**Hand-over note: visit to a university planetary robotics group**

The group studies rovers that have no wheels to get stuck. They want a rolling cage robot: a stiff, roughly ball-shaped cage with the instrument core slung inside on tensioned lines. It moves by tipping itself from one face to the next. They write their own control software and change sensors between trials, so they want access and spare mounting places more than a polished product. They will take three a year. It is a middle-priced research machine: they accept small-batch prices, but not exotic ones.

What they need:

- **Ground:** level gravel, rubble and dusty concrete, where they measure a friction coefficient of about 0.4. Dry weather only.
- **Pace:** 0.8 m a minute in any direction, for 20 minutes on a charge.
- **Falls:** it will roll off ledges 0.5 m high onto gravel. They count 1,000 N straight into one corner of the cage.
- **Size and mass:** it travels in a case 700 mm square inside, and one person lifts it. 5 kg at most, sensors included.
- **Payload:** 0.3 kg of sensors.
- **Devices they already own:**
  - lidar, 24 x 18 x 9 mm, with two M2 threads 30 mm apart and two 9 mm lenses 11.5 mm apart
  - gas sensor with two M2 threads 24 mm apart, which needs outside air
  - computer, 28 x 37 mm, on four M2 posts at 23 x 32 mm
- **Supply:** 11.1 V lithium-ion, to suit their chargers.
- **Safety:** a stop button on the robot and a hand-held radio stop. Nobody may have to reach into a robot that is about to move. The computer should stay awake through a stop.
- **Service:** battery and sensors must come out without taking the cage apart.

Slopes came up, but they set no figure.

The designer's answer:

## What it costs to tip over

The robot must lift its own weight over an edge of the cage, so the cage's shape sets the work. I compare three solids of the same size, 595 mm over the tips, at the 5 kg limit:

| Cage | Centre to ground edge | Rise | Work |
|---|---|---|---|
| Octahedron | 121 mm | 39 mm | 1.9 J |
| Dodecahedron | 146 mm | 41 mm | 2.0 J |
| Icosahedron | 90 mm | 17 mm | 0.8 J |

The icosahedron wins, and its triangles are stiff without bracing. An edge of 300 mm gives 595 mm over the stud tips, which fits the case. One step is 180 mm.

## Leaning is not enough

The quiet way is to wind the core toward an edge until the robot topples. The core is about half the mass and has 62 mm of line travel before a spring hook reaches it. Even with the springs' stretch, the common centre of mass moves only about 40 mm of the 90 it needs.

So the robot throws itself. The winches wind against each other and stretch the springs, then some lines are let go and the core flies. To bring 0.8 J, a 2.2 kg core needs at least √(2 x 0.8 / 2.2) = 0.85 m/s. A motor at 100 rpm on a 13 mm drum pays out 0.07 m/s. The drums must therefore come free of their motors.

## Six drums for twelve lines

One line to each of the twelve corners lets the core shift and turn any way. Twelve winches at about 0.19 kg each would add 1.1 kg to a robot that I put at 4.3 kg, and break the 5 kg limit. Opposite corners can share a drum: one line winds on as the other pays out. Six winches then sit on the six faces of a 125 mm cube.

Each drum has three bays, one for the near line and two for the doubled far line. It turns 510 degrees each way.

## Letting go under load

A sliding dog on the drum would carry 1.15 N m at a radius of about 6 mm, or 190 N. At a friction of 0.15 it needs 29 N to pull out. A small servo with 0.12 N m on a 5.5 mm crank gives 22 N.

Instead, the whole motor swings on a rocker and lifts its pinion out of the drum's teeth. The pivot lies within 1 mm of the mesh's tangent, so the driving force hardly turns the rocker either way. What remains is mostly the teeth's push apart. A swing of 18.6 degrees opens the gear centres by 3 mm and leaves 1 mm between the tips.

Shut, the crank rests 8 degrees past dead centre on a stop. The load holds it there without current.

| Axis | Needs | Has |
|---|---|---|
| Drum | 130 N x 6.9 mm = 0.90 N m, about 1.0 at the motor | 1.15 N m peak |
| Motor heating | 1.0 x √(2 s / 8 s) = 0.5 N m | 0.6 N m rated |
| Rocker | 38 N x 10.4 mm, plus 105 N x 0.7 mm: 0.47 N m | 16 N in the link, 29 mm from the pivot |
| Release crank | 16 N x 5.5 mm = 0.09 N m | 0.12 N m peak |
| Drum shaft, 5 mm | about 150 MPa in bending | 240 MPa yield |

Pinion and drum gear are alike, 22 teeth of module 1. At 105 N the tooth root sees only 64 MPa, but the teeth part under load on their tips, so both are hardened. A carbon washer in the gear's face drags with 0.025 N m and slows a freed drum.

Freeing all the drums at once would skid the cage at a friction of 0.4. Four are freed 5 ms apart, an estimate still to be tested.

## Springs that store the throw

Each line ends in a close-wound spring: 2.5 mm wire, 24 mm across, 20 coils, 1.7 N/mm. With 25 N wound in, it rests at 35 N and reaches 130 N after 62 mm of stretch in all. That stores (25 + 130) / 2 x 0.062 = 4.8 J in one spring. At rest the twelve together hold the core with about 7 N/mm, so it sags 3 mm.

They also catch the core. A 0.5 m fall gives it 11 J, which the lines on the upper side take up in about 60 mm, just inside the 62 mm of travel, with about 140 N in the worst one. With the 0.3 kg payload it is 12 J, which can use up those last 2 mm. Off a ledge the robot also falls straight after a throw, with its core off centre and some drums perhaps still free. A free drum's brake takes up only about 0.2 J from mid-travel, so a hook can strike its ring: a buffer between them has to be worked out, and loaded drops must be tested from that state.

## A cage held shut by rope

Gluing 60 tube ends would make a bent tube a write-off. The tubes slip into printed corner nodes instead, and wire rope along every edge draws them onto their socket floors. Six turnbuckles each tension five edges to 150 N through the nodes' eye bolts. Friction at each eye leaves the far edges looser.

1,000 N into a corner puts 1,000 / (5 x sin 31.7°) = 380 N in each of five tubes. A 12 x 1 mm tube buckles at about 4,900 N. With the rope's 150 N, its end presses on the node with 23 MPa, about half of the 45 or so at which PETG yields.

## Pieces at three robots a year

Nothing here repays a mould or a press tool.

| Piece | Material | Process | What it asks of the shape |
|---|---|---|---|
| Tubes | aluminium 6061-T6 | sawn, turned, anodised | one length for all 30 |
| Nodes | PETG | printed, sockets drilled | flat top for the bed |
| Winch chassis, cradle, drum guards | PETG | printed | flat starting face; inserts for screws used often |
| Core covers | steel DC01, 2 mm | laser-cut, bent, coated | one outline, four sets of openings |
| Corner rings | steel S235 | milled, coated | seats for three spigots |
| Rocker plates | steel DC01 | laser-cut, reamed, coated | holes masked |
| Release links | aluminium 5052-H32 | laser-cut, drilled | flat |
| Drums, pinions | 42CrMo4 | turned, hobbed, hardened; pinion's spline wire-cut | hob run-out |
| Drum shafts, rocker bars | stainless 303 | turned | bar sizes |
| Springs | stainless 301 | coiled | hooks as wide as the coil |

Motors, servos, bearings, eye bolts, turnbuckles, ropes, ceramic eyelets and the battery are bought.

## Power, leads and stopping

Six motors at 1.8 A, six servos and the logic draw about 13 A. Three 18650 cells supply it through a 15 A fuse, and each winch has a 3 A fuse and one four-wire lead. No electrical lead leaves the core. Clips on the cradle keep leads off lines and gears.

The stop button and the radio receiver sit in one enable line that cuts motors and servos, while the logic stays on. A wound robot then stays locked at its releases, and its springs run the motors slowly back; how near to mid-travel they get against the gears' friction is to be tested. Once the release command has gone out, a stop may come too late. Nothing can call back a flying core, so a buzzer on the control board sounds until every drum is back at mid-travel, also after a stop. With the main switch off or the battery out it is silent even over wound springs, so both must wait until it has stopped by itself. A flat battery silences it too, so the robot still needs a sign of wound springs that works without current.

## Building and opening it

The cradle takes its boards first, then six finished winches, four corner rings, the lines, the battery and four covers. The cage is closed round the core: all 30 tubes are started in their sockets and the twelve nodes move in together. Ropes and springs follow.

Each cover faces an open triangle of the cage. Six screws free it, and its leads let it lift 50 mm. The battery pulls out behind the gas sensor's cover. A bent tube is slower work: the ropes come off, and the whole cage is opened as it was closed.

## Check against the brief

| Target | Verdict |
|---|---|
| 700 mm case | Met: 595 mm |
| 5 kg with sensors | To be weighed. The estimate is 4.3 kg, or 4.6 with 0.3 kg added on top; stronger tubes and studs, the cage's stop buttons, the hook buffers, the dust cover and the sign of wound springs must share the 0.4 kg left |
| 0.8 m a minute, any direction | To be tested. A step every 8 s gives 1.0 m at the worst heading, where the path zigzags |
| Friction 0.4 | To be tested; it hangs on release timing within a few milliseconds |
| 20 minutes | To be tested. 100 kJ over 150 steps is 670 J each; full current for 2 s takes 290 J |
| 0.5 m fall | Missed at the worst place. A straight 1,000 N on a corner holds by calculation, but a stone under mid-tube bends it at about 360 N, and a slanting blow can bend an M4 stud. Before the first robot is handed over, tubes and studs must be made to stand both blows in a 0.5 m fall, within what the other additions leave of the 0.4 kg to spare. A 16 x 2 mm tube of the same alloy is no way out: it stands about 1,100 N at its middle, but all 30 add 1.2 kg. One of 16 x 1 mm stands about 680 N and adds 0.3 kg, before wider nodes, so it serves only if the stone's force proves lower. Still to be worked out are the force of a stone at mid-tube, a lighter tube that stands it, a shield for the stud, and the buffer between hook and ring |
| 0.3 kg payload and their devices | Devices met: each has its holes, with four spare screws beside the computer. Throws with the payload on one cover are to be tested, as it shifts the core's centre of mass by about 8 mm, and so are loaded drops |
| 11.1 V | Voltage met. Charging is to be tested: a diode keeps the charge socket's contacts dead, and some chargers must sense the battery before they start; for those the diode must make way for a switched contact |
| Button and radio stop, computer awake | Computer awake: met. Radio: met up to the release command; not after it. The group must be asked whether a throw may then run out, and their answer isn't in. Button: missed. It sits on the core, inside the cage, so only the radio stops the robot without reaching in. The cage must therefore carry radio stop buttons, one within reach from outside whichever way it lies and none where the ground can press it, and losing the signal of any one must stop the robot. Their number, places, guards and batteries have still to be worked out, and so has a receiver that watches them all |
| Battery and sensors out, cage closed | Met: the largest piece, a cover, is 113 mm across, and the triangle clears about 140 mm |
| Price | Not costed |

The model still has the weaker tubes and studs, and it lacks the cage's radio stop buttons, the hook buffers, the dust cover and the sign of wound springs.

Other weak spots:

- I expect a rise of 10 degrees to be too steep.
- The core has no seals, so grit can reach the gears. They need a dust cover, which isn't drawn.
- Slack lines can lie on a corner ring in flight. If trials show chafing, the ring's chamfers must become full rounds.
- The steps over different kinds of edge each need their own winding pattern, and some will have less margin. Only one pattern exists so far; the rest must be calculated before release.

design.py (build123d, millimetres) builds the pieces and their assembly, and ends with product, the parts list, where each made piece names the folder of its shop programs. Its other words: bodies: what moves as one, the first standing still; joins: how the copies of a body hold; joints: a tree, each at 0 in the pose drawn; stops: copies that meet at the end of a range; loops: pins that close a linkage; couples: gears, screws, belts and cables; rocks: how it rocks; cables: drawn only; order: each copy with the way it comes from, and how far; show: about six seconds of the product at work; yearly: how many are made in a year; spec: the ratings, loads, sizes and flows of such a product; drives: what moves each axis; tools: tool points with their payload. Part 1 of 3:

FILE: design.py
"""Rolling and hopping cage robot: an icosahedron of tubes round a core that hangs on twelve sprung lines."""

from itertools import combinations
from math import acos, asin, atan, atan2, cos, degrees, hypot, pi, radians, sin, sqrt, tan

from build123d import *


# Cage
EDGE = 300
TUBE_D, TUBE_WALL = 12, 1
TUBE_CHAMFER = 0.3
SOCKET_D, SOCKET_MOUTH = 15.2, 38
SOCKET_FLOOR, SOCKET_BORE = 15, 12.2  # a slip fit; the lacing holds the tubes on the floors
HUB_D, HUB_TOP, HUB_BOTTOM, HUB_BLEND = 14, 1, -11, 2
DISC_D, DISC_T, DISC_HOLE = 24, 1.5, 4.5
EYE_THREAD, EYE_TIP, EYE_CENTRE, EYE_R, EYE_WIRE, TIP_CHAMFER = 4, 12, -18.5, 5.5, 3, 0.4
ROPE_D, ROPE_BEND_R, ROPE_TAIL = 1.5, 3, 7
FERRULE_AT, FERRULE_D, FERRULE_L = 19, 4.4, 7
THIMBLE_R, THIMBLE_T, THIMBLE_W = 3.2, 0.5, 2.6
ROPE_PASSES = [(-2.6, 1.3, -19.9), (-1.6, -0.3, -18.6)]  # two ropes bear on an eye bolt's ring beside the link, the second across the first
BUCKLE_D, BUCKLE_L, BUCKLE_PIN_D, FORK_L, JAW_SHANK, JAW_NUT_T, PIN_RING = 6.5, 58, 4, 14, 29, 2.2, (8, 0.8)
TAKE_UP = 11  # left at each end with the lacing taut: 22 for a run, whose stretch is 3 and whose bedding and creep are 6; it also opens 16 further
# Each turnbuckle lies between the first two nodes of a short and a long run; a run goes on through the eye bolts, and ends on its last
SHORT_RUNS = ["CDI", "KGH", "JFB", "LIE", "EJL", "DAF"]
LONG_RUNS = ["DCBKJ", "GKFED", "FJIHC", "ILGBA", "JEACG", "ADHLK"]

# Suspension
SPRING_D, SPRING_WIRE, SPRING_COILS = 24, 2.5, 20  # close-wound; 1.7 N/mm
SPRING_TENSION = 25  # initial tension in N, wound in on the coiler
SPRING_FITTED = 99  # at 35 N
HOOK_ROOT_R, HOOK_END = 6, 240  # the coiler raises hooks as wide as the coil
LINK_L, LINK_CORD = 41.5, 1.2
LINK_FERRULE, LINK_FERRULES_AT = (2.8, 4.5), (26, 32)
LINE_D, SPLICE_D, SPLICE_L = 0.8, 1.3, 22
DAMPER_D = 1.5

# Core shell: a cube, with a plate or a ring in place of each corner
CUBE = 62.5
PLATE_OUT, SHEET, BEND_R = 62, 2, 2
TAB_X, TAB_Y0, TAB_Y1, TAB_SCREW, TAB_HOLE = 12.6, 26, 36, (16, 31), 2.9
RING_SEAT, RING_T, RING_LOBE_T, RING_SCREW_SEAT = 60, 5, 8, 6.5
RING_SIDE, RING_TIP, RING_SCREW_R, RING_HOLE_SIDE, RING_HOLE_TIP = 17.5, 23, 17, 11, 15.5
RING_GAP, RING_HOLE_D, RING_BORE_D, RING_CHAMFER = 13, 3.4, 6.5, 0.6
LUG_D, SPIGOT_H, LEAD_IN = 8.5, 1.5, 0.5
SPIGOT_SEAT = (8.8, SPIGOT_H)  # its floor bears on the spigot's insert, which is heat-set to this height against a stop on the end beam

# Winch: x across it, y along it toward the servo, z out from the core's centre
DECK, KEEL, FAR_BAR_Z = CUBE - SHEET, 36, 55  # top and undersides of the chassis
SPINE_X, CHEEK_X = (-20.5, -16.5), (22, 27)
MOTOR_W, MOTOR_T, MOTOR_L, MOTOR_AT = 28, 20, 34, (-2, 50)
MOTOR_BOSS_D, MOTOR_SCREWS = 11, [(-7, 20.5), (7, 20.5)]
SPLINE_D, SPLINE_ROOT, SPLINE_TEETH, SPLINE_L = 6, 5.5, 25, 3  # 25T servo spline
ROCKER_T, ROCKER_SWING, BAR_AT, TIE_AT, TIE_D = 2, (-0.1, 18.6), (12, 71.5), (-13.2, 71.5), 2
BAR_D, BAR_NECK_D, BAR_NECK_L, BAR_BORE, BAR_COLLAR_L = 5, 4.2, 4.5, 2.6, 2.5
PIVOT_AT, PIVOT_D, PIVOT_L = (-16, 57), 3, 45  # on the tangent of the mesh
COLLAR_D, COLLAR_W, ARM_X = 7, 5, (2.8, 13.7)  # DIN 705 collar between the pivot's arms
MODULE, TEETH, BACKLASH, GEAR_X, GEAR_W, MESH_ANGLE = 1, 22, 0.12, 16.5, 5, 15
PINION_RECESS, SPLINE_PLAY, DRUM_BORE, DRUM_RELIEF = 8, 0.08, 5.03, (5.5, 6)  # with room for hardening
DRUM_D, FLANGE_D, DRUM_X, BAYS, BAY_W, SET_SCREW_X = 13, 17, -11.5, (-8.25, 6.25, 11.75), 4.5, 0
ANCHOR_R, LINE_HOLE_D, KNOT_D, KNOT_FLOOR = 4.5, 1.2, 2.4, 1.5  # a hole across each bay, with a pocket for the knot; all three face the same way
OUTLET_AT, OUTLET_DEPTH, DRILL_POINT = 130, 1.8, 118  # a far line turns back as it leaves its hole, so the sharp lip there is drilled away
BRAKE_D, BRAKE_BORE, BRAKE_RECESS_D, DRAG_T, SHIM_T = 14, 8, 14.5, 1, 0.2  # drag brake in the gear's face: 0.025 N m, or 3.5 N in a line
WAVE_BORE, WAVE_T, WAVE_FITTED, WAVE_FREE = 8.2, 0.15, 0.6, 1.1  # its wave washer presses with 25 N
GUARD_GAP, GUARD_WALL, GUARD_SCREW_AT, GUARD_BOSS, GUARD_SCREW_SEAT = 0.3, 1.4, (-1, -30), (8, 5), 57
GUARD_SLOTS, GEAR_COVER, THREADING_AT, THREADING_D = {1: (260, 322), -1: (222, 285)}, (210, 335), 145, 3  # angles about the drum
BEARING_BORE, BEARING_D, BEARING_W, BEARING_X = 5, 11, 4, (-17.2, 23.2)  # MR115
SHAFT_D, SHAFT_FLAT, SHAFT_END, HEAD_D, HEAD_L, STEP_D, STEP_L = 4.99, 2.1, 46.3, 8, 3.5, 6.5, 0.5
CLIP_GROOVE, CLIP_T, FLAT_L, MAGNET_D, MAGNET_T, MAGNET_SEAT = 3.2, 0.6, 6, 6, 2.5, (6.1, 2.5)
SERVO_L, SERVO_T, SERVO_TOP, SERVO_BOTTOM, SERVO_AT = 20, 9, -5, 11.5, (31.5, 56.5)
SERVO_EAR_X, SERVO_EAR_T, SERVO_HOLES = -1.5, 1.2, (13.5, 38.5)
SERVO_NOSE, SERVO_SHAFT_D, SERVO_SPLINE, SERVO_THREAD_L = 1, 4, (3.9, 3.5, 20), 5  # 20T servo spline, tapped M2
CRANK_R, CRANK_SWING, PAST_CENTRE = 5.5, 150, 8
HORN_X, HORN_T, HORN_W, HORN_HUB_D, HORN_HUB_L, HORN_CAP = -7.3, 2.2, 4.2, 6.6, 1, 0.7
CRANK_PIN_D, CRANK_PIN_L, CRANK_PIN_HEAD = 2.5, 1.8, (4.5, 1)  # shoulder screw
RELEASE_LINK_X, RELEASE_LINK_T, RELEASE_LINK_W = -11.2, 1.5, 4
BOW_R = 5  # shut, the link bows round the head of the horn's screw
EYELET_D, EYELET_HOLE, EYELET_L, EYELET_FLANGE = 4, 4.1, 3, 0.8
EYELET_AT, EYELET_TURN, EYELET_TILT, EYELET_BOSS_D, EYELET_POST_D = (1.1, 11, 66), 36, 41, 7.4, 7  # in a corner of the ring's opening
NODE_BOARD_X, NODE_BOARD_T, NODE_BOARD_Y, NODE_BOARD_Z = -23.2, 1, (-32, 5), (36.5, 60)
NODE_BOARD_HOLES = [(-27.5, 53.5), (-9.5, 56)]
POST_AT, POST, POST_TOP, POST_PLAY, PAD_W, PAD_T, INSERT_HOLE = (15.5, 19), (11, 8), 38, 0.2, 14, 3.5, (4, 7)  # the cradle's post in the chassis
LINE_LEAVES = {1: 987, -1: -802}  # the angles on the drum at which near and far lines leave it
LINE_TRAVEL = 62  # each way, until the first hook is about to reach its corner ring

# Battery, boards and devices
CELL_R, CELL_CIRCLE, BATTERY_Z = 9.5, 10.7, (-57, 18)  # three 18650 cells along the axis of the gas plate
CRADLE_WALL, CRADLE_PLAY, CRADLE_Z, NECK_D, NECK_TOP, POST_L = 1.8, 0.4, (-33, 30), 18, 43, (26, 20)
CLIP_WINDOW, CLIP_AT, CLIP_W, CLIP_WALL, CLIP_SLIT = (4, 11), (33.5, -4), 6, 1.8, 2.2  # lead clips on the cradle's corners
FOAM_D, FOAM_T = 24, 4  # squeezed to 3
BOARD_L, BOARD_W, BOARD_T, BOARD_CORNER, BOARD_AT, BOARD_HOLES = 46, 40, 1.6, 5, (20, -3), (34, 33)
BOARD_BOSS, RECEIVER, RECEIVER_HOLES = (5, 5, 11), (26, 16, 5), 32
BUZZER, BUZZER_AT = (8.5, 8.5, 4), (0, -8)  # on the control board, between its sockets
SOCKET_DEPTH, PLUG_OUT, UPRIGHT_T, UPRIGHT_H = 8.2, 2, 4.2, 8  # JST EH and PH
ZH_PITCH, ZH_PLUG_OUT, ZH_T, ZH_H = 1.5, 1.1, 3.5, 5.6  # JST ZH, for gas sensor and stop receiver
XT30, XT30_PINS, XT30_NOSE = (10.2, 5.2, 16), 5, 6.5
MAIN_SWITCH_AT, STOP_BUTTON_AT, CHARGE_SOCKET_AT, PANEL_CUTOUT = (-18, -12), (-3.5, 0), (18, -12), (13.6, 8.6)
SNAP_BEZEL, SNAP_BODY, BARB_STEP = (15, 10.5), (13.3, 8.3), 0.3  # stepped barbs, for a panel of 2 to 2.3
STRAP_SLOTS, STRAP_SLOT, STRAP_W, STRAP_T = (9, 30.5), (13, 2), 10, 0.8
COMPUTER_AT, COMPUTER_HOLES = (7.5, -10), (23, 32)
MOUNT_SCREWS = [(-26, -24.5), (34, -24), (-17, 15), (-33, -10)]  # beside the computer, for further sensors
LIDAR_HOLES, LIDAR_LENSES, LENS_D = 30, 11.5, 9
GAS_AT, GAS_HOLES = (0, -22.5), 24  # beside the battery

PHI = (1 + sqrt(5)) / 2
DIP = degrees(atan(1 / PHI))  # of a tube below the node's disc
FOLD = degrees(acos(1 / sqrt(3)))  # between a cube face and a corner
COIL_R = (SPRING_D - SPRING_WIRE) / 2
HOOK_AHEAD = degrees(atan(HOOK_ROOT_R / COIL_R))
COIL_L = SPRING_FITTED - 4 * COIL_R
SPRING_PITCH = COIL_L / (SPRING_COILS - HOOK_AHEAD / 180)
SPRING_FREE = 4 * COIL_R + SPRING_COILS * SPRING_WIRE
HOOK_REACH = (SPRING_FITTED - SPRING_WIRE) / 2
SPRING_AT = LINK_L + HOOK_REACH
HANG_DEPTH = EYE_R - EYE_CENTRE  # the wire of the eye bolt's ring, round which the link swings
BUCKLE_PINS = BUCKLE_L + 2 * (JAW_NUT_T + TAKE_UP + FORK_L)
PLATE_FOLD = (CUBE - PLATE_OUT * cos(radians(FOLD))) / sin(radians(FOLD))
BEND_SETBACK = (BEND_R + SHEET) * tan(radians(FOLD / 2))
PLATE_SIDE = PLATE_FOLD - BEND_SETBACK
TAB_ROOT = (PLATE_OUT - CUBE * cos(radians(FOLD))) / sin(radians(FOLD)) - BEND_SETBACK
ANCHORS = [(x - BAY_W / 2 + KNOT_D / 2 + 0.05, end) for x, end in zip(BAYS, (1, -1, -1))]  # the near line, and the far line's two strands
BRAKE_X = CHEEK_X[0] - SHIM_T - DRAG_T - WAVE_FITTED  # the floor of its recess
SERVO_TIP = HORN_X - HORN_T + HORN_CAP
GUARD_R = FLANGE_D / 2 + GUARD_GAP + GUARD_WALL
GEAR_ROOM_R = MODULE * (TEETH / 2 + 1) + 0.7
LINE_PER_DEGREE = pi * (DRUM_D + LINE_D) / 360
WINCH_RANGE = round(LINE_TRAVEL / LINE_PER_DEGREE, -1)


def polar(r, angle, centre=(0, 0)):
    return centre[0] + r * cos(radians(angle)), centre[1] + r * sin(radians(angle))


DRUM_AT = polar(MODULE * TEETH, 180 + MESH_ANGLE, MOTOR_AT)
CRANK_ANGLE = degrees(atan2(SERVO_AT[1] - BAR_AT[1], SERVO_AT[0] - BAR_AT[0])) - PAST_CENTRE  # shut: the link's pull holds the horn on its stop
CRANK_PIN_AT = polar(CRANK_R, CRANK_ANGLE, SERVO_AT)
RELEASE_LINK_L = hypot(CRANK_PIN_AT[0] - BAR_AT[0], CRANK_PIN_AT[1] - BAR_AT[1])
RELEASE_LINK_ANGLE = degrees(atan2(CRANK_PIN_AT[1] - BAR_AT[1], CRANK_PIN_AT[0] - BAR_AT[0]))
BOARD_CORNERS = [(side * x, y) for side in (1, -1) for x, y in (
    (BOARD_L / 2, -BOARD_W / 2), (BOARD_L / 2, BOARD_W / 2 - BOARD_CORNER), (BOARD_L / 2 - BOARD_CORNER, BOARD_W / 2))[::side]]
BOARD_SCREWS = [(x * BOARD_HOLES[0] / 2, y * BOARD_HOLES[1] / 2) for x in (-1, 1) for y in (-1, 1)]
LUG_AT = polar(RING_SCREW_R, 150)

# A winch's two ends, seen from the corner rings: z along the corner's axis, y toward the winch
ENDS = {end: Plane((0, 0, 0), x_dir=(-end, 0, 0), z_dir=(0, end * sqrt(2), 1)) for end in (1, -1)}
EYELET = Pos(*EYELET_AT) * Rot(0, 0, EYELET_TURN) * Rot(0, EYELET_TILT, 0)  # in line with the next winch's drum and node
LOW = (Align.CENTER, Align.CENTER, Align.MIN)
HIGH = (Align.CENTER, Align.CENTER, Align.MAX)


def across(x, at=(0, 0), turn=0, way=1):
    """A place in a winch whose z axis runs across it."""
    return Location(Plane((x, *at), x_dir=(0, *polar(1, turn)), z_dir=(way, 0, 0)))


def block(xs, ys, zs):
    return Solid.make_box(xs[1] - xs[0], ys[1] - ys[0], zs[1] - zs[0], Plane((xs[0], ys[0], zs[0])))


def turned(profile):
    """A solid of revolution about z from its (radius, z) corners."""
    with BuildPart() as part:
        with BuildSketch(Plane.XZ):
            Polygon(*profile, align=None)
        revolve(axis=Axis.Z)
    return part.part


def hexagon(side, tip, first=90):
    """Corners of a triangle with its tips cut off; the first side faces the angle given."""
    half = (tip - side / 2) / cos(radians(30))
    return [polar(hypot(side, half), first + 120 * k + s * degrees(atan(half / side))) for k in range(3) for s in (-1, 1)]


# ---------------------------------------------------------------- cage


def make_tube():
    with BuildPart() as tube:
        with BuildSketch():
            Circle(TUBE_D / 2)
            Circle(TUBE_D / 2 - TUBE_WALL, mode=Mode.SUBTRACT)
        extrude(amount=EDGE / 2 - SOCKET_FLOOR, both=True)
        chamfer(tube.edges().filter_by(GeomType.CIRCLE).group_by(SortBy.RADIUS)[-1], TUBE_CHAMFER)
    return tube.part


SOCKETS = [Rot(0, 0, 72 * k) * Rot(0, 90 + DIP, 0) for k in range(5)]


def make_node():
    with BuildPart() as node:
        with Locations(*SOCKETS):
            Cylinder(SOCKET_D / 2, SOCKET_MOUTH, align=LOW)
        with Locations((0, 0, HUB_BOTTOM)):
            Cylinder(HUB_D / 2, HUB_TOP - HUB_BOTTOM, align=LOW, rotation=(0, 0, 36))
        split(bisect_by=Plane.XY.offset(HUB_TOP), keep=Keep.BOTTOM)
        creases = node.edges().filter_by(lambda e: abs(degrees(atan2(e.center().Y, e.center().X)) % 72 - 36) < 0.5 and e.length > 3)
        fillet(creases, HUB_BLEND)
        with Locations(*[socket * Pos(0, 0, SOCKET_MOUTH) for socket in SOCKETS]):
            CounterSinkHole(SOCKET_BORE / 2, SOCKET_BORE / 2 + 0.4, SOCKET_MOUTH - SOCKET_FLOOR, 90)
        with Locations((0, 0, HUB_BOTTOM)):
            Cylinder(4.5, 10, align=HIGH, mode=Mode.SUBTRACT)  # seat of the eye bolt's collar
        Hole(DISC_HOLE / 2, 2 * HUB_D)
    return node.part


def make_disc():
    with BuildPart() as disc:
        Cylinder(DISC_D / 2, DISC_T, align=LOW)
        Hole(DISC_HOLE / 2)
    return disc.part


def make_eye_bolt():
    with BuildPart() as bolt:
        r = EYE_THREAD / 2
        add(turned([(0, EYE_TIP), (r - TIP_CHAMFER, EYE_TIP), (r, EYE_TIP - TIP_CHAMFER), (r, HUB_BOTTOM), (3.5, HUB_BOTTOM), (3.5, HUB_BOTTOM - 2), (0, HUB_BOTTOM - 2)]))
        with Locations(Pos(0, 0, EYE_CENTRE) * Rot(90, 0, 0)):
            Torus(EYE_R, EYE_WIRE / 2)
    return bolt.part


def loop_lean(r, reach, cord):
    return degrees(asin((r - 0.55 * cord) / reach))


def rope_loop(r, reach, cord):
    """A teardrop of cord in the YZ plane: round the origin, with both legs running to z = reach."""
    lean = loop_lean(r, reach, cord)
    with BuildPart() as loop:
        with BuildLine(Plane.YZ) as path:
            bight = CenterArc((0, 0), r, 180 - lean, 180 + 2 * lean)
            for t, way in ((0, -1), (1, 1)):
                Line(bight @ t, bight @ t + (bight % t) * way * (reach - r * sin(radians(lean))))
        wire = path.wire()
        with BuildSketch(Plane(wire @ 0, z_dir=wire % 0)):
            Circle(cord / 2)
        sweep(path=wire)
    return loop.part


def make_buckle_body():
    with BuildPart() as body:
        Cylinder(BUCKLE_D / 2, BUCKLE_L)
        chamfer(body.edges().filter_by(GeomType.CIRCLE), 0.6)
        Hole(2)
        with Locations(Rot(0, 90, 0)):
            Hole(1.1)  # for a tommy bar
    return body.part


def make_buckle_jaw():
    """Fork with its pin, the pin's split ring and the lock nut; the origin lies on the pin, the shank points to -z."""
    ring_r = PIN_RING[0] / 2
    with BuildPart() as jaw:
        with BuildSketch(Plane.YZ):
            Circle(4.2)
            Polygon((-4.2, 0), (-3, -FORK_L), (3, -FORK_L), (4.2, 0), align=None)
        extrude(amount=5, both=True)
        with Locations((0, 0, -10.5)):
            Box(5.6, 12, 20, align=LOW, mode=Mode.SUBTRACT)
        with Locations(Rot(0, 90, 0)):
            Cylinder(BUCKLE_PIN_D / 2, 15)
        with Locations(Pos(5, 0, 0) * Rot(0, 90, 0)):
            Cylinder(3, 1.5, align=LOW)
        with Locations(Pos(-6.2, 0, -ring_r) * Rot(0, 90, 0)):
            Torus(ring_r, PIN_RING[1] / 2)
        with Locations((0, 0, -FORK_L)):
            Cylinder(2, JAW_SHANK, align=HIGH)
        with BuildSketch(Plane.XY.offset(-FORK_L - TAKE_UP)):
            RegularPolygon(3.5, 6, major_radius=False)
        extrude(amount=-JAW_NUT_T)
    return jaw.part


def teardrop(r, lean):
    """A circle with two tangents that lean toward each other and meet on +y."""
    with BuildSketch() as drop:
        Circle(r)
        Polygon(polar(r, lean), (0, r / sin(radians(lean))), polar(r, 180 - lean), align=None)
    return drop.sketch


def thimble_eye():
    """The rope round its thimble, which bears on the turnbuckle's pin at the origin."""
    centre, r = THIMBLE_R - BUCKLE_PIN_D / 2 - 0.05, THIMBLE_R + THIMBLE_T + ROPE_D / 2
    reach = FERRULE_AT - 2 - centre
    with BuildPart() as eye:
        with BuildSketch(Plane.YZ):
            add(teardrop(r - 0.2, loop_lean(r, reach, ROPE_D)))
            add(teardrop(THIMBLE_R, loop_lean(r, reach, ROPE_D)), mode=Mode.SUBTRACT)
        extrude(amount=THIMBLE_W / 2, both=True)
        add(rope_loop(r, reach, ROPE_D))
    return Pos(0, 0, centre) * eye.part


def make_strop(run=SHORT_RUNS[0]):
    """Wire rope with a pressed eye at each end, from the turnbuckle's pin at the origin, through eye bolts, to the ring of the last."""
    jaw = JAW_PLACES[run].inverse()
    *bends, last = [point(jaw, *in_eye(k, before)) for before, k in zip(run, run[1:])]
    end = frame(last, bends[-1] - last, way(jaw * EYE_PLACES[run[-1]], 0, 1, 0)) * Rot(0, 0, 90)
    with BuildPart() as strop:
        with BuildLine() as path:
            start = Vector(0, 0, FERRULE_AT)
            for corner, ahead in zip(bends, [*bends[1:], last]):
                arriving, leaving = (corner - start).normalized(), (ahead - corner).normalized()
                setback = ROPE_BEND_R * tan(radians(arriving.get_angle(leaving) / 2))
                straight = Line(start, corner - arriving * setback)
                start = TangentArc(straight @ 1, corner + leaving * setback, tangent=arriving) @ 1
            Line(start, point(end, 0, 0, FERRULE_AT))
        with BuildSketch(Plane.XY.offset(FERRULE_AT)):
            Circle(ROPE_D / 2)
        sweep(path=path.wire())
        with Locations(Pos(0, 0, FERRULE_AT), end * Pos(0, 0, FERRULE_AT)):
            Cylinder(FERRULE_D / 2, FERRULE_L)
        with Locations(Pos(0, 0.9 * ROPE_D, FERRULE_AT + 2) * Rot(-8, 0, 0)):
            Cylinder(ROPE_D / 2, ROPE_TAIL, align=LOW)
        add(thimble_eye())
        add(end * rope_loop((EYE_WIRE + ROPE_D) / 2 + 0.15, FERRULE_AT - 2, ROPE_D))
    return strop.part


def make_long_strop():
    return make_strop(LONG_RUNS[0])


# ---------------------------------------------------------------- suspension


def hook_path():
    """From the last coil to the tip of the upper hook, which lies in the XZ plane."""
    start = Vector(*polar(COIL_R, -HOOK_AHEAD), COIL_L / 2)
    climb = atan(SPRING_PITCH / (2 * pi * COIL_R))
    heading = Vector(*polar(cos(climb), 90 - HOOK_AHEAD), sin(climb))
    root = Vector(COIL_R, 0, COIL_L / 2 + HOOK_ROOT_R)
    with BuildLine() as rise:
        Bezier(start, start + heading * 0.55 * HOOK_ROOT_R, root - Vector(0, 0, 0.55 * HOOK_ROOT_R), root)
    with BuildLine(Plane.XZ) as hook:
        shank = Line((COIL_R, root.Z), (COIL_R, HOOK_REACH - COIL_R))
        JernArc(shank @ 1, shank % 1, COIL_R, HOOK_END)
    return [*rise.edges(), *hook.wire().edges()]


def make_spring():
    upper = hook_path()
    lower = [edge.rotate(Axis.X, 180) for edge in upper]
    rise = COIL_L / SPRING_COILS
    coils = [Edge.make_helix(SPRING_PITCH, rise, COIL_R, (0, 0, n * rise - COIL_L / 2)).rotate(Axis.Z, HOOK_AHEAD + 360 * n * rise / SPRING_PITCH) for n in range(SPRING_COILS)]
    path = Wire([edge.translate((0, 0, HOOK_REACH)) for edge in (*lower[::-1], *coils, *upper)])
    with BuildPart() as spring:
        with BuildSketch(Plane(path @ 0, z_dir=path % 0)):
            Circle(SPRING_WIRE / 2)
        sweep(path=path)
    return spring.part


def make_cord_link():
    """Steel cord with a pressed eye at each end: a long one round the eye bolt's ring at the origin, and a short one round the spring's hook."""
    outer, inner = LINK_FERRULES_AT
    with BuildPart() as link:
        with Locations((0, 0, outer), (0, 0, inner)):
            Cylinder(LINK_FERRULE[0] / 2, LINK_FERRULE[1])
        with Locations((0, 0, outer)):
            Cylinder(LINK_CORD / 2, inner - outer, align=LOW)
        add(rope_loop((EYE_WIRE + LINK_CORD) / 2 + 0.15, outer - 1, LINK_CORD))
        with Locations(Pos(0, 0, LINK_L) * Rot(180, 0, 0)):
            add(rope_loop((SPRING_WIRE + LINK_CORD) / 2 + 0.04, LINK_L - inner - 1, LINK_CORD))
    return link.part


# ---------------------------------------------------------------- core shell


def plate_openings(kind):
    """What is cut out of a plate's flat middle, seen from outside."""
    with BuildSketch() as cuts:
        with Locations((0, STRAP_SLOTS[1])), GridLocations(2 * STRAP_SLOTS[0], 0, 2, 1):
            SlotOverall(*STRAP_SLOT, rotation=90)
        if kind == "switch":
            with Locations(MAIN_SWITCH_AT, CHARGE_SOCKET_AT):
                RectangleRounded(*PANEL_CUTOUT, 0.3)
            with Locations(STOP_BUTTON_AT):
                Circle(3.6)
            for x, y0, y1, bar_y in ((-19.5, 0, 19, 18), (-1, 7, 21, 20), (-18, -27, -19, -26), (18, -27, -19, -26)):
                with Locations((x, (y0 + y1) / 2)):
                    SlotOverall(y1 - y0, 3.5, rotation=90)
                with Locations((x, bar_y)):
                    SlotOverall(6.5, 2)
            with Locations((-20.5, -4), (14.5, -4)):
                SlotOverall(22, 3.5)
            with Locations((-37, -13), (-30, -12), (-31, -25), (-10, 13), (-12.5, 19), (9, -26), (30, -12), (31, -25)):
                Circle(1.1)
        if kind == "computer":
            Polygon((-28, -21), (-4, -21), (-4, -2), (-11, -2), (-11, 8), (-18, 8), align=None)
            Polygon((2, -21), (24, -21), (16, -2), (2, -2), align=None)
            fillet(cuts.vertices().filter_by(lambda v: v.Y < 10), 1)
            with Locations(COMPUTER_AT), GridLocations(*COMPUTER_HOLES, 2, 2):
                Circle(1.2)
            with Locations(*MOUNT_SCREWS):
                Circle(1.2)
            with Locations((-12, 21), (2, 21), (16.5, 20.5)):
                Circle(1.1)
        if kind == "lidar":
            with GridLocations(LIDAR_LENSES, 0, 2, 1):
                Circle(LENS_D / 2 + 0.25)
            with GridLocations(LIDAR_HOLES, 0, 2, 1):
                Circle(1.2)
        if kind == "gas":
            with Locations(GAS_AT):
                with GridLocations(4, 0, 4, 1):
                    SlotOverall(10, 2, rotation=90)
                with GridLocations(GAS_HOLES, 0, 2, 1):
                    Circle(1.2)
        if kind in ("lidar", "gas"):  # vents
            with PolarLocations(22, *{"lidar": (3, 30, 360), "gas": (2, 30, 240)}[kind]):
                SlotOverall(34, 6, rotation=90)
    return cuts.sketch


def plate_outline(kind):
    with BuildSketch() as outline:
        Polygon(*hexagon(PLATE_SIDE, TAB_Y1 * cos(radians(30)) + PLATE_SIDE / 2, 30), align=None)
        add(plate_openings(kind), mode=Mode.SUBTRACT)
    return outline.sketch


def make_plate(kind):
    """The outer face lies at z = 0; six tabs fold down onto three winches."""
    tab_l = TAB_ROOT - TAB_X
    centre = (PLATE_SIDE, -SHEET - BEND_R)
    with BuildPart() as tab:
        with BuildSketch(Plane.YZ.offset(TAB_Y0)):
            with BuildLine():
                outer = CenterArc(centre, BEND_R + SHEET, 90, -FOLD)
                inner = CenterArc(centre, BEND_R, 90, -FOLD)
                down = Vector(*polar(tab_l, -FOLD))
                Polyline(outer @ 1, outer @ 1 + down, inner @ 1 + down, inner @ 1)
                Line(outer @ 0, inner @ 0)
            make_face()
        extrude(amount=TAB_Y1 - TAB_Y0)
        hole = outer @ 1 + Vector(*polar(TAB_ROOT - TAB_SCREW[0], -FOLD))
        with Locations(Pos(TAB_SCREW[1], hole.X, hole.Y) * Rot(-FOLD, 0, 0)):
            Hole(TAB_HOLE / 2, SHEET)
    with BuildPart() as plate:
        extrude(plate_outline(kind), amount=SHEET, dir=(0, 0, -1))
        with Locations(*[Rot(0, 0, 60 + 120 * k) * Pos(x, 0, 0) for k in range(3) for x in (0, -TAB_Y0 - TAB_Y1)]):
            add(tab.part)
    return plate.part


def make_switch_plate():
    return make_plate("switch")


def make_computer_plate():
    return make_plate("computer")


def make_lidar_plate():
    return make_plate("lidar")


def make_gas_plate():
    return make_plate("gas")


def make_strap():
    """Hook-and-loop tape through a plate's two slots, closed on itself behind the plate."""
    inside = (2 * STRAP_SLOTS[0] - STRAP_SLOT[1] + 0.4, SHEET + 0.4)
    with BuildPart() as strap:
        with BuildSketch(Plane.XZ), Locations((0, -SHEET / 2)):
            RectangleRounded(*[size + 2 * STRAP_T for size in inside], STRAP_T + 0.3)
            RectangleRounded(*inside, 0.3, mode=Mode.SUBTRACT)
        extrude(amount=STRAP_W / 2, both=True)
    return strap.part


def ring_outline():
    with BuildSketch() as outline:
        Polygon(*hexagon(RING_SIDE, RING_TIP), align=None)
        fillet(outline.vertices(), 2)
        with BuildSketch(mode=Mode.SUBTRACT) as opening:
            Polygon(*hexagon(RING_HOLE_SIDE, RING_HOLE_TIP, 30), align=None)
            fillet(opening.vertices(), 3.5)
    return outline.sketch


def make_corner_ring():
    with BuildPart() as ring:
        extrude(ring_outline(), amount=RING_LOBE_T)
        with BuildSketch(Plane.XY.offset(RING_T)):
            with PolarLocations(RING_SIDE, 3, start_angle=90):
                Rectangle(RING_SIDE, RING_GAP)  # the lines pass between the lobes
        extrude(amount=RING_LOBE_T, mode=Mode.SUBTRACT)
        chamfer(ring.edges().group_by(Axis.Z)[-1], RING_CHAMFER)
        with Locations((0, 0, RING_LOBE_T)), PolarLocations(RING_SCREW_R, 3, start_angle=30):
            CounterBoreHole(RING_HOLE_D / 2, RING_BORE_D / 2, RING_LOBE_T - RING_SCREW_SEAT)
        r, depth = SPIGOT_SEAT[0] / 2, SPIGOT_SEAT[1]
        with PolarLocations(RING_SCREW_R, 3, start_angle=30):  # seats for the winches' spigots
            add(turned([(0, 0), (r + LEAD_IN, 0), (r, LEAD_IN), (r, depth), (0, depth)]), mode=Mode.SUBTRACT)
    return ring.part


# ---------------------------------------------------------------- winch


def eyelet_post():
    """It rises from an end beam into the corner ring, and holds an eyelet clear above the ring's edges."""
    x, y, z = EYELET_AT
    with BuildPart() as post:
        with BuildSketch(Plane.XY.offset(RING_SEAT - 6)), Locations((x, y + 0.4)):
            Circle(EYELET_POST_D / 2)
        extrude(amount=z - RING_SEAT + 5)
        add(block((x - EYELET_POST_D / 2, x + EYELET_POST_D / 2), (y + 0.4, 15.5), (RING_SEAT - 6, RING_SEAT)))
        with Locations(EYELET):
            Cylinder(EYELET_BOSS_D / 2, EYELET_L, align=HIGH)
        split(bisect_by=Plane(EYELET), keep=Keep.BOTTOM)
        with Locations(EYELET):
            Hole(EYELET_HOLE / 2, 3 * EYELET_L)
    return post.part


def make_chassis():
    seats = [(SPINE_X[0], BEARING_X[0] + BEARING_W, -1), (CHEEK_X[1], BEARING_X[1], 1)]
    nose = [(TAB_Y1, 45.5), *[(y, RING_SEAT * sqrt(3) - y * sqrt(2)) for y in (TAB_Y1 + 2, TAB_Y1)], (TAB_Y1, DECK)]  # flush with the ring's seat
    underside = [*[(-y, z) for y, z in nose[::-1]], (-24, KEEL), (22, KEEL), *nose]
    with BuildPart() as chassis:
        with BuildSketch(Plane.YZ.offset(SPINE_X[0])):
            Polygon(*underside, align=None)
            with Locations((19, 46)):
                RectangleRounded(15, 10, 3, mode=Mode.SUBTRACT)  # way for the motor and servo leads
        extrude(amount=SPINE_X[1] - SPINE_X[0])
        with BuildSketch(Plane.YZ.offset(CHEEK_X[0])):
            Polygon(*underside, (TAB_Y0, DECK), (TAB_Y0, 48), (18, 42), (-10, 42), (-10, DECK), align=None)
        extrude(amount=CHEEK_X[1] - CHEEK_X[0])
        for x0, x1 in ((SPINE_X[0], DRUM_X - 0.4), CHEEK_X):  # bearing bosses
            with Locations(across(x0, DRUM_AT)):
                Cylinder(BEARING_D / 2 + 2.5, x1 - x0, align=LOW)

        # Bars under the plates' tabs, and the two arms that carry the pivot pin
        add(block((SPINE_X[1], CHEEK_X[0]), (-TAB_Y1, -TAB_Y0), (FAR_BAR_Z, DECK)))
        add([block(xs, (TAB_Y0, TAB_Y1), (53, DECK)) for xs in ((SPINE_X[1], -TAB_X), (TAB_X, CHEEK_X[0]))])
        for x in (-ARM_X[1], ARM_X[0]):
            with BuildSketch(Plane.YZ.offset(x)):
                Polygon((-TAB_Y0, DECK), (-TAB_Y0, FAR_BAR_Z), (PIVOT_AT[0], PIVOT_AT[1] - 3.2), (PIVOT_AT[0], DECK), align=None)
                with Locations(PIVOT_AT):
                    Circle(3.2)
            extrude(amount=ARM_X[1] - ARM_X[0])

        # End beams, each with a post for an eyelet and a lug for the corner ring
        for end, plane in ENDS.items():
            with BuildSketch(plane.offset(RING_SEAT)):
                Polygon(*[(-end * x, y) for x, y in ((SPINE_X[0], 14.5), (24, 14.5), (CHEEK_X[1], 16.5), (CHEEK_X[1], 20), (SPINE_X[0], 20))][::-end], align=None)
                with Locations((LUG_AT[0], LUG_AT[1] + 3.5)):
                    Rectangle(LUG_D, 7)
            extrude(amount=-6)
            add(Location(plane) * eyelet_post())
            with Locations(Location(plane) * Pos(*LUG_AT, RING_SEAT + SPIGOT_H)):
                add(turned([(0, 0), (LUG_D / 2 - LEAD_IN, 0), (LUG_D / 2, -LEAD_IN), (LUG_D / 2, -6 - SPIGOT_H), (0, -6 - SPIGOT_H)]))
                Hole(2, 6 + SPIGOT_H)

        # Room for the drum's gear, the guard's seat and screw, and the battery's way past the cheek
        with Locations(across(GEAR_X - 0.5, DRUM_AT)):
            Cylinder(GEAR_ROOM_R, CHEEK_X[0] - GEAR_X + 0.5, align=LOW, mode=Mode.SUBTRACT)
        with Locations(across(DRUM_X - 0.4, DRUM_AT)):
            Cylinder(GUARD_R + 0.05, GEAR_X - DRUM_X, align=LOW, mode=Mode.SUBTRACT)
        with Locations((*GUARD_SCREW_AT, DECK)):
            CounterBoreHole(1.25, 2.5, DECK - GUARD_SCREW_SEAT, DECK - FAR_BAR_Z)
        with BuildSketch(Plane.XZ):
            Polygon((CHEEK_X[1] - 3.5, KEEL), (CHEEK_X[1], KEEL), (CHEEK_X[1], KEEL + 2.5), align=None)
        extrude(amount=15, both=True, mode=Mode.SUBTRACT)

        # Ribs for the servo's ears, and the horn's stop
        with BuildSketch(Plane.YZ.offset(SPINE_X[1])):
            Polygon((12.3, 52.5), (15.8, 52.5), (15.8, DECK), (10.5, DECK), (10.5, 57.5), align=None)
        extrude(amount=SERVO_EAR_X - SPINE_X[1])
        with BuildSketch(Plane(across(HORN_X - HORN_T, SERVO_AT, CRANK_ANGLE))), Locations((CRANK_R + 1, -HORN_W / 2)):
            Rectangle(5.4, 4, align=(Align.CENTER, Align.MAX))
        extrude(amount=SERVO_TOP - 0.3 - HORN_X + HORN_T)
        with Locations(across(HORN_X - HORN_T, CRANK_PIN_AT)):
            Cylinder(3.2, CRANK_PIN_L + CRANK_PIN_HEAD[1] + 0.3, align=HIGH, mode=Mode.SUBTRACT)
        with BuildSketch(Plane.YZ.offset(SERVO_EAR_X)):
            Polygon((36.2, 48), (38, 48.8), (41.5, 53), (41.5, DECK), (36.2, DECK), align=None)
        extrude(amount=HORN_X + 0.5 - SERVO_EAR_X)
        with Locations(*[across(SERVO_EAR_X, (y, SERVO_AT[1])) for y in SERVO_HOLES]):
            Hole(0.9, 6.5)

        # Posts for the node board, and the pad that takes the cradle's post
        with Locations(*[across(NODE_BOARD_X, at, way=-1) for at in NODE_BOARD_HOLES]):
            Cylinder(2.6, SPINE_X[0] - NODE_BOARD_X, align=HIGH)
            Hole(0.9, 6.7)
        add(block((2 * POST_AT[0] - CHEEK_X[0], CHEEK_X[0]), (POST_AT[1] - PAD_W / 2, POST_AT[1] + PAD_W / 2), (KEEL, POST_TOP + PAD_T)))
        with BuildSketch(Plane.XY.offset(KEEL)), Locations(POST_AT):
            SlotOverall(*[size + 2 * POST_PLAY for size in POST], rotation=90)
        extrude(amount=POST_TOP - KEEL, mode=Mode.SUBTRACT)
        with Locations((*POST_AT, POST_TOP + PAD_T)):
            Hole(1.7, PAD_T)

        # Bearing seats, pivot bore, and holes for the tabs' inserts
        for face, shoulder, way in seats:
            with Locations(across(face, DRUM_AT, way=way)):
                CounterSinkHole((BEARING_D - 0.03) / 2, BEARING_D / 2 + 0.3, abs(face - shoulder), 90)
                Hole(BEARING_D / 2 - 1, abs(face - shoulder) + 1.4)
        with Locations(across(CHEEK_X[1], PIVOT_AT)):
            CounterSinkHole((PIVOT_D - 0.03) / 2, PIVOT_D / 2 + 0.3, CHEEK_X[1] - SPINE_X[0], 90)
        with Locations((0, 0, DECK)), GridLocations(2 * TAB_SCREW[0], 2 * TAB_SCREW[1], 2, 2):
            Hole(1.75, 5.5)
    return chassis.part


def gear_outline():
    """Involute teeth, pressure angle 20 degrees; one tooth stands on +x."""
    pitch_r = MODULE * TEETH / 2
    base_r, tip_r, root_r = pitch_r * cos(radians(20)), pitch_r + MODULE, pitch_r - 1.25 * MODULE

    def half_angle(r):
        roll = acos(min(base_r / r, 1))
        return degrees((pi * MODULE / 2 - BACKLASH) / (2 * pitch_r) + tan(radians(20)) - radians(20) - tan(roll) + roll)

    with BuildSketch() as gear:
        with BuildLine():
            for k in range(TEETH):
                flank = {s: [polar(r, 360 * k / TEETH + s * half_angle(r)) for r in (root_r, base_r, pitch_r, tip_r)] for s in (-1, 1)}
                for points in flank.values():
                    Line(*points[:2])
                    ThreePointArc(*points[1:])
                RadiusArc(flank[1][3], flank[-1][3], tip_r)
                RadiusArc(polar(root_r, 360 * (k + 1) / TEETH - half_angle(root_r)), flank[1][0], root_r)
        make_face()
    return gear.sketch


def spline_corners(play=0, tips=SPLINE_D, roots=SPLINE_ROOT, teeth=SPLINE_TEETH):
    return [polar(((tips, roots)[k % 2] + play) / 2, 180 * k / teeth) for k in range(2 * teeth)]


def make_pinion():
    with BuildPart() as pinion:
        extrude(gear_outline(), amount=GEAR_W)
        with BuildSketch():
            Polygon(*spline_corners(SPLINE_PLAY), align=None)
        extrude(amount=GEAR_W, mode=Mode.SUBTRACT)
        with Locations((0, 0, GEAR_W)):
            Hole(PINION_RECESS / 2, GEAR_W - SPLINE_L)
    return pinion.part


def drum_profile():
    """(radius, z) from the free end to the gear; z is the winch's x."""
    barrel, flange = DRUM_D / 2, FLANGE_D / 2
    bays = [p for x in BAYS for p in ((flange, x - BAY_W / 2), (barrel, x - BAY_W / 2), (barrel, x + BAY_W / 2), (flange, x + BAY_W / 2))]
    return [(flange, DRUM_X), *bays, (flange, GEAR_X)]


def make_drum():
    with BuildPart() as drum:
        add(turned([(0, DRUM_X), *drum_profile(), (0, GEAR_X)]))
        extrude(Plane.XY.offset(GEAR_X) * gear_outline(), amount=GEAR_W)
        with Locations(Pos(0, 0, DRUM_X) * Rot(180, 0, 0)):
            CounterSinkHole(DRUM_BORE / 2, DRUM_BORE / 2 + 0.3, None, 90)
        with Locations((0, 0, GEAR_X + GEAR_W)):
            CounterBoreHole(DRUM_RELIEF[0] / 2, BRAKE_RECESS_D / 2, GEAR_X + GEAR_W - BRAKE_X, DRUM_RELIEF[1])
        with Locations(*[Pos(DRUM_D / 2, ANCHOR_R, x) * Rot(0, 90, 0) for x, _ in ANCHORS]):
            CounterBoreHole(LINE_HOLE_D / 2, KNOT_D / 2, DRUM_D / 2 - KNOT_FLOOR, DRUM_D)
        with Locations(*[Rot(0, 0, OUTLET_AT) * Pos(DRUM_D / 2, 0, x) * Rot(0, 90, 0) for x, end in ANCHORS if end < 0]):
            Hole(KNOT_D / 2, OUTLET_DEPTH)
            with Locations((0, 0, -OUTLET_DEPTH)):
                Cone(0, KNOT_D / 2, KNOT_D / 2 / tan(radians(DRILL_POINT / 2)), align=HIGH, mode=Mode.SUBTRACT)
        with Locations(Pos(0, 0, SET_SCREW_X) * Rot(90, 0, 0)):
            Cylinder(1.5, FLANGE_D, align=LOW, mode=Mode.SUBTRACT)  # M3
    return drum.part


def make_wave_washer():
    """Three waves, at their fitted height."""
    rise = (WAVE_FITTED - WAVE_T) / 2
    rims = [Edge.make_spline([(*polar(d / 2, a), rise + rise * cos(radians(3 * a))) for a in range(0, 360, 10)], periodic=True) for d in (WAVE_BORE, BRAKE_D)]
    with BuildPart() as washer:
        extrude(Face.make_surface_from_curves(*rims), amount=WAVE_T, dir=(0, 0, 1))
    return washer.part


def sector(r, first, last):
    with BuildSketch() as wedge:
        with BuildLine():
            arc = CenterArc((0, 0), r, first, last - first)
            Polyline(arc @ 1, (0, 0), arc @ 0)
        make_face()
    return wedge.sketch


def make_drum_guard():
    """A sleeve too close to the flanges for a slack line to pass, with a hood under the gear; x, y, z are the winch's y, z, x."""
    free_end, hood = DRUM_X - 0.2, GEAR_X - 0.4
    with BuildPart() as guard:
        with BuildSketch(Plane.XY.offset(free_end)):
            Circle(GUARD_R)
        extrude(amount=hood - free_end)
        with BuildSketch(Plane.XY.offset(hood - GUARD_WALL)):
            add(sector(GEAR_ROOM_R + GUARD_WALL, *GEAR_COVER))
        extrude(amount=GEAR_X + GEAR_W - 0.3 - hood + GUARD_WALL)
        with Locations((0, 0, hood)):
            Cylinder(GEAR_ROOM_R, 2 * GEAR_W, align=LOW, mode=Mode.SUBTRACT)
        with Locations(Pos(GUARD_SCREW_AT[1] - DRUM_AT[0], FAR_BAR_Z - DRUM_AT[1], GUARD_SCREW_AT[0]) * Rot(-90, 0, 0)):
            Box(*GUARD_BOSS[::-1], 7, align=HIGH)
            Hole(0.9, 7)
        Hole(GUARD_R - GUARD_WALL)
        for x, (_, end) in zip(BAYS, ANCHORS):  # each line's way out, and the hole through which it is threaded and knotted
            with BuildSketch(Plane.XY.offset(x)):
                add(sector(GUARD_R + 1, *GUARD_SLOTS[end]))
            extrude(amount=BAY_W / 2 - 0.2, both=True, mode=Mode.SUBTRACT)
        for angle, x, d in (*[(THREADING_AT, x, THREADING_D) for x, _ in ANCHORS], (MESH_ANGLE - 90, SET_SCREW_X, 3.6)):
            with Locations(Rot(0, 0, angle) * Pos(0, 0, x) * Rot(0, 90, 0)):
                Cylinder(d / 2, GUARD_R + 1, align=LOW, mode=Mode.SUBTRACT)
    return guard.part


CLIP_Z = BEARING_X[1] + BEARING_W - BEARING_X[0] + 0.05


def shaft_profile():
    """(radius, z) from the head to the tip; z = 0 bears on the first bearing."""
    r, groove = SHAFT_D / 2, CLIP_GROOVE / 2
    return [(HEAD_D / 2, -HEAD_L), (HEAD_D / 2, -STEP_L), (STEP_D / 2, -STEP_L), (STEP_D / 2, 0), (r, 0), (r, CLIP_Z), (groove, CLIP_Z),
            (groove, CLIP_Z + CLIP_T + 0.05), (r, CLIP_Z + CLIP_T + 0.05), (r, SHAFT_END - 0.4), (r - 0.4, SHAFT_END)]


def make_drum_shaft():
    with BuildPart() as shaft:
        add(turned([(0, -HEAD_L), *shaft_profile(), (0, SHAFT_END)]))
        with Locations((0, 0, -HEAD_L)):
            Cylinder(MAGNET_SEAT[0] / 2, MAGNET_SEAT[1], align=LOW, mode=Mode.SUBTRACT)
        with Locations((0, -SHAFT_FLAT - 1, SET_SCREW_X - BEARING_X[0])):
            Box(SHAFT_D, 2, FLAT_L, mode=Mode.SUBTRACT)
    return shaft.part


def rocker_outline():
    y, z = MOTOR_AT
    with BuildSketch() as outline:
        Polygon((y + 9, z - 7), (y + MOTOR_T / 2, 64), (BAR_AT[0] + 3.5, 68), (BAR_AT[0] + 3.5, 75), (TIE_AT[0] - 3, 75), (TIE_AT[0] - 3, 63),
                (PIVOT_AT[0] - 3.5, 59.5), (PIVOT_AT[0] - 3.5, 54.5), (y - 9.5, 51), (y - 9, z - 8.5), (y + 7, z - 8.5), align=None)
        fillet(outline.vertices(), 1.5)
        with BuildSketch(mode=Mode.SUBTRACT) as window:
            Polygon((y - 7.5, 59), (y + 7, 59), (y + 3, 67.5), (y - 3.5, 67.5), align=None)
            fillet(window.vertices(), 1.2)
    return outline.sketch


def rocker_holes():
    """(place, diameter): motor boss, pivot, tie pin, bar bolt and the motor's screws."""
    return [(MOTOR_AT, MOTOR_BOSS_D), (PIVOT_AT, PIVOT_D + 0.03), (TIE_AT, TIE_D - 0.02), (BAR_AT, 2.6),
            *[((MOTOR_AT[0] + y, MOTOR_AT[1] + z), 2.2) for y, z in MOTOR_SCREWS]]


def make_rocker_plate():
    with BuildPart() as plate:
        extrude(rocker_outline(), amount=ROCKER_T)
        for at, d in rocker_holes():
            with Locations(at):
                Hole(d / 2)
    return plate.part


def bar_profile():
    neck, r = BAR_NECK_D / 2, BAR_D / 2
    return [(neck - 0.3, 0), (neck, 0.3), (neck, BAR_NECK_L), (r, BAR_NECK_L), (r, MOTOR_W)]


def make_rocker_bar():
    with BuildPart() as bar:
        add(turned([(0, 0), *bar_profile(), (0, MOTOR_W)]))
        Hole(BAR_BORE / 2)
    return bar.part

def release_link_outline():
    """From the bar's eye at the origin to the crank pin's on +x; the bow stays on the side to which the crank opens."""
    to_pin = CRANK_ANGLE - RELEASE_LINK_ANGLE
    screw = polar(-CRANK_R, to_pin, (RELEASE_LINK_L, 0))
    to_tangent = degrees(atan2(screw[1], screw[0]) + asin(BOW_R / hypot(*screw))) + 90
    with BuildSketch() as outline:
        with BuildLine() as middle:
            bow = CenterArc(screw, BOW_R, to_pin, to_tangent - to_pin)
            Line(bow @ 1, (0, 0))
        SlotArc(middle.wire(), RELEASE_LINK_W)
        Circle(3.7)
        with Locations((RELEASE_LINK_L, 0)):
            Circle(2.6)
    return outline.sketch


RELEASE_LINK_HOLES = [((0, 0), 4.3), ((RELEASE_LINK_L, 0), CRANK_PIN_D + 0.03)]


def make_release_link():
    with BuildPart() as link:
        extrude(release_link_outline(), amount=RELEASE_LINK_T)
        for at, d in RELEASE_LINK_HOLES:
            with Locations(at):
                Hole(d / 2)
    return link.part


def make_motor_case():
    """The output's axis is z."""
    with BuildPart() as case:
        with Locations((0, (MOTOR_L - MOTOR_T) / 2)):
            Box(MOTOR_T, MOTOR_L, MOTOR_W)
        fillet(case.edges().filter_by(Axis.Z), 1.5)
        Cylinder(MOTOR_BOSS_D / 2 - 0.02, MOTOR_W + 2 * ROCKER_T)
        with Locations((0, 0, MOTOR_W / 2 + ROCKER_T)):
            Hole(4.05, 6)
        with Locations(*[Pos(*at, way * MOTOR_W / 2) for at in MOTOR_SCREWS for way in (1, -1)]):
            Cylinder(1, 10, mode=Mode.SUBTRACT)
    return case.part


def make_motor_output():
    with BuildPart() as output:
        with Locations((0, 0, GEAR_X)):
            Cylinder(4, GEAR_X - MOTOR_W / 2 - ROCKER_T + 6, align=HIGH)
        with BuildSketch(Plane.XY.offset(GEAR_X)):
            Polygon(*spline_corners(), align=None)
        extrude(amount=SPLINE_L - 0.1)
        with Locations((0, 0, GEAR_X + SPLINE_L)):
            Hole(1.5, 7)
    return output.part


def make_servo_case():
    """The output's axis is z, which is the winch's x; the output points down."""
    middle = sum(SERVO_HOLES) / 2 - SERVO_AT[0]
    with BuildPart() as case:
        with Locations((middle, 0, SERVO_TOP)):
            Box(SERVO_L, SERVO_T, SERVO_BOTTOM - SERVO_TOP, align=LOW)
        fillet(case.edges().filter_by(Axis.Z), 0.8)
        with BuildSketch(Plane.XY.offset(SERVO_EAR_X)):
            with Locations((middle, 0)):
                RectangleRounded(SERVO_L + 9, SERVO_T - 1, 1)
            with Locations(*[(y - SERVO_AT[0], 0) for y in SERVO_HOLES]):
                Circle(1.15, mode=Mode.SUBTRACT)
        extrude(amount=SERVO_EAR_T)
        with Locations((0, 0, SERVO_TOP)):
            Cylinder(4.2, SERVO_NOSE, align=HIGH)
            with Locations((-5, 0)):
                Cylinder(2.2, SERVO_NOSE, align=HIGH)
            Hole(SERVO_SHAFT_D / 2 + 0.05, 2)
    return case.part


def make_servo_output():
    with BuildPart() as output:
        with Locations((0, 0, SERVO_TOP - SERVO_NOSE)):
            Cylinder(SERVO_SHAFT_D / 2, SERVO_NOSE + 2, align=LOW)
        with BuildSketch(Plane.XY.offset(SERVO_TIP)):
            Polygon(*spline_corners(0, *SERVO_SPLINE), align=None)
        extrude(amount=SERVO_TOP - SERVO_NOSE - SERVO_TIP)
        with Locations((0, 0, SERVO_TIP)):
            Cylinder(1, SERVO_THREAD_L, align=LOW, mode=Mode.SUBTRACT)  # M2
    return output.part


def make_servo_horn():
    """Its screw draws the cap down on the tip of the servo's spline."""
    with BuildPart() as horn:
        with BuildSketch(Plane.XY.offset(HORN_X)):
            SlotCenterPoint((CRANK_R / 2, 0), (CRANK_R, 0), HORN_W)
            with Locations((CRANK_R, 0)):
                Circle(1, mode=Mode.SUBTRACT)  # M2
        extrude(amount=-HORN_T)
        with Locations((0, 0, HORN_X - HORN_T)):
            Cylinder(HORN_HUB_D / 2, HORN_T + HORN_HUB_L, align=LOW)
        with BuildSketch(Plane.XY.offset(SERVO_TIP)):
            Polygon(*spline_corners(0.02, *SERVO_SPLINE), align=None)
        extrude(amount=HORN_T + HORN_HUB_L, mode=Mode.SUBTRACT)
        Hole(1.1)
    return horn.part


def make_crank_pin():
    head_r, top = CRANK_PIN_HEAD[0] / 2, CRANK_PIN_L + CRANK_PIN_HEAD[1]
    return keyed([(0, top), (head_r, top), (head_r, CRANK_PIN_L), (CRANK_PIN_D / 2, CRANK_PIN_L), (CRANK_PIN_D / 2, 0), *shank(2, HORN_T)], top, 1.3, 0.9)


def make_eyelet():
    r = EYELET_D / 2
    return turned([(1.7, -EYELET_L), (r, -EYELET_L), (r, 0), (r + 0.6, 0), (r + 0.6, EYELET_FLANGE), (2.1, EYELET_FLANGE), (1.2, -0.5), (1.2, -2)])


def node_board_corners():
    (y0, y1), (z0, z1) = NODE_BOARD_Y, NODE_BOARD_Z
    return [(y0, z0 + 6), (y0 + 6, z0), (y1, z0), (y1, z1), (y0, z1)]


def make_node_board():
    """x, y are the winch's y, z; the angle sensor sits on top, facing the magnet, and the sockets beneath."""
    with BuildPart() as board:
        with BuildSketch():
            Polygon(*node_board_corners(), align=None)
            with Locations(*NODE_BOARD_HOLES):
                Circle(1.2, mode=Mode.SUBTRACT)
        extrude(amount=NODE_BOARD_T)
    return board.part


# ---------------------------------------------------------------- battery, boards and devices

# The six winches in the core: outward normal, and the corner that the servo points to
WINCHES = [Location(Plane((0, 0, 0), x_dir=Vector(corner).cross(Vector(normal)), z_dir=normal)) for normal, corner in (
    ((1, 0, 0), (1, 1, 1)), ((0, 1, 0), (1, 1, 1)), ((0, 0, 1), (1, 1, 1)),
    ((0, -1, 0), (1, -1, -1)), ((-1, 0, 0), (-1, -1, 1)), ((0, 0, -1), (-1, 1, -1)))]
# The cradle's z axis points from the gas plate to the opposite ring; each of its three flats faces one of the other plates
CRADLE = Location(Plane((0, 0, 0), x_dir=(2, -1, -1), z_dir=(1, 1, 1)))
CRADLE_POSTS = [CRADLE.inverse() * winch * Pos(*POST_AT, POST_TOP) for winch in WINCHES]
FLATS = {side: Rot(0, 0, turn) * across(BOARD_AT[0], (0, BOARD_AT[1])) for side, turn in (("control", 300), ("power", 180), ("receiver", 60))}
FLAT_SCREWS = {"control": BOARD_SCREWS, "power": BOARD_SCREWS, "receiver": [(side * RECEIVER_HOLES / 2, 0) for side in (-1, 1)]}


def pack_outline(grown=0):
    with BuildSketch() as outline:
        RegularPolygon(CELL_CIRCLE, 3)
        offset(amount=CELL_R + grown)
    return outline.sketch


def xt30_outline(grown=0):
    """Keyed by two cut corners."""
    with BuildSketch() as outline:
        Rectangle(XT30[1] + 2 * grown, XT30[0] + 2 * grown)
        chamfer(outline.vertices().group_by(Axis.Y)[-1], 1.5 + 0.6 * grown)
    return outline.sketch


def make_cradle():
    """A sleeve for the battery, with a post to each winch, bosses for the boards, and clips that keep the leads off the lines."""
    (mouth, cap), (clip_r, clip_z) = CRADLE_Z, CLIP_AT
    with BuildPart() as post:
        with BuildSketch():
            SlotOverall(*POST, rotation=90)
        extrude(amount=-POST_L[0])
        chamfer(post.edges().group_by(Axis.Z)[-1], LEAD_IN)
    with BuildPart() as cradle:
        extrude(Plane.XY.offset(mouth) * pack_outline(CRADLE_PLAY + CRADLE_WALL), amount=cap - mouth)
        Cylinder(NECK_D / 2, NECK_TOP, align=LOW)
        for n, place in enumerate(CRADLE_POSTS):
            add(place * split(post.part, Plane.XY.offset(-POST_L[n // 3]), mode=Mode.PRIVATE))
        with Locations(*CRADLE_POSTS):
            Hole(INSERT_HOLE[0] / 2, INSERT_HOLE[1])
        with Locations(*[FLATS[side] * Pos(*at) for side, screws in FLAT_SCREWS.items() for at in screws]):
            Box(*BOARD_BOSS, align=HIGH)
            Hole(0.9, 5.5)
        for turn in (0, 120, 240):
            with BuildSketch(Plane.XZ.rotated((0, 0, turn))):
                with Locations((clip_r + CLIP_WINDOW[0] / 2 + CLIP_WALL, clip_z)):
                    RectangleRounded(clip_r - CELL_CIRCLE, CLIP_WINDOW[1] + 2 * CLIP_WALL, CLIP_WALL, align=(Align.MAX, Align.CENTER))
                with Locations((clip_r, clip_z)):
                    RectangleRounded(*CLIP_WINDOW, 1, mode=Mode.SUBTRACT)
                    Rectangle(CLIP_WINDOW[1], CLIP_SLIT, align=(Align.MIN, Align.CENTER), mode=Mode.SUBTRACT)
            extrude(amount=CLIP_W / 2, both=True)
        extrude(Plane.XY.offset(BATTERY_Z[0]) * pack_outline(CRADLE_PLAY), amount=BATTERY_Z[1] - BATTERY_Z[0], mode=Mode.SUBTRACT)
        extrude(Plane.XY.offset(mouth) * pack_outline(CRADLE_PLAY + LEAD_IN), amount=LEAD_IN, taper=45, mode=Mode.SUBTRACT)
        extrude(xt30_outline(0.15), amount=NECK_TOP, mode=Mode.SUBTRACT)
        add(block((-NECK_D, 0), (-XT30[0] / 2 + 1, XT30[0] / 2 - 1), (cap, NECK_TOP)), mode=Mode.SUBTRACT)  # way for the battery's leads
    return cradle.part


def make_battery():
    with BuildPart() as battery:
        extrude(Plane.XY.offset(BATTERY_Z[0]) * pack_outline(), amount=BATTERY_Z[1] - BATTERY_Z[0])
        chamfer(battery.edges().filter_by(Plane.XY), 1)
        extrude(Plane.XY.offset(BATTERY_Z[1]) * xt30_outline(-0.8), amount=XT30_NOSE)
    return battery.part


def make_battery_socket():  # XT30
    with BuildPart() as socket:
        extrude(xt30_outline(), amount=XT30[2])
        extrude(xt30_outline(-0.75), amount=XT30_NOSE + 0.5, mode=Mode.SUBTRACT)
    return socket.part


def make_receiver():
    with BuildPart() as receiver:
        Box(*RECEIVER, align=LOW)
        fillet(receiver.edges().filter_by(Axis.Z), 1.5)
        with BuildSketch():
            SlotCenterToCenter(RECEIVER_HOLES, 6)
            with Locations(*FLAT_SCREWS["receiver"]):
                Circle(1.2, mode=Mode.SUBTRACT)
        extrude(amount=BOARD_T)
    return receiver.part
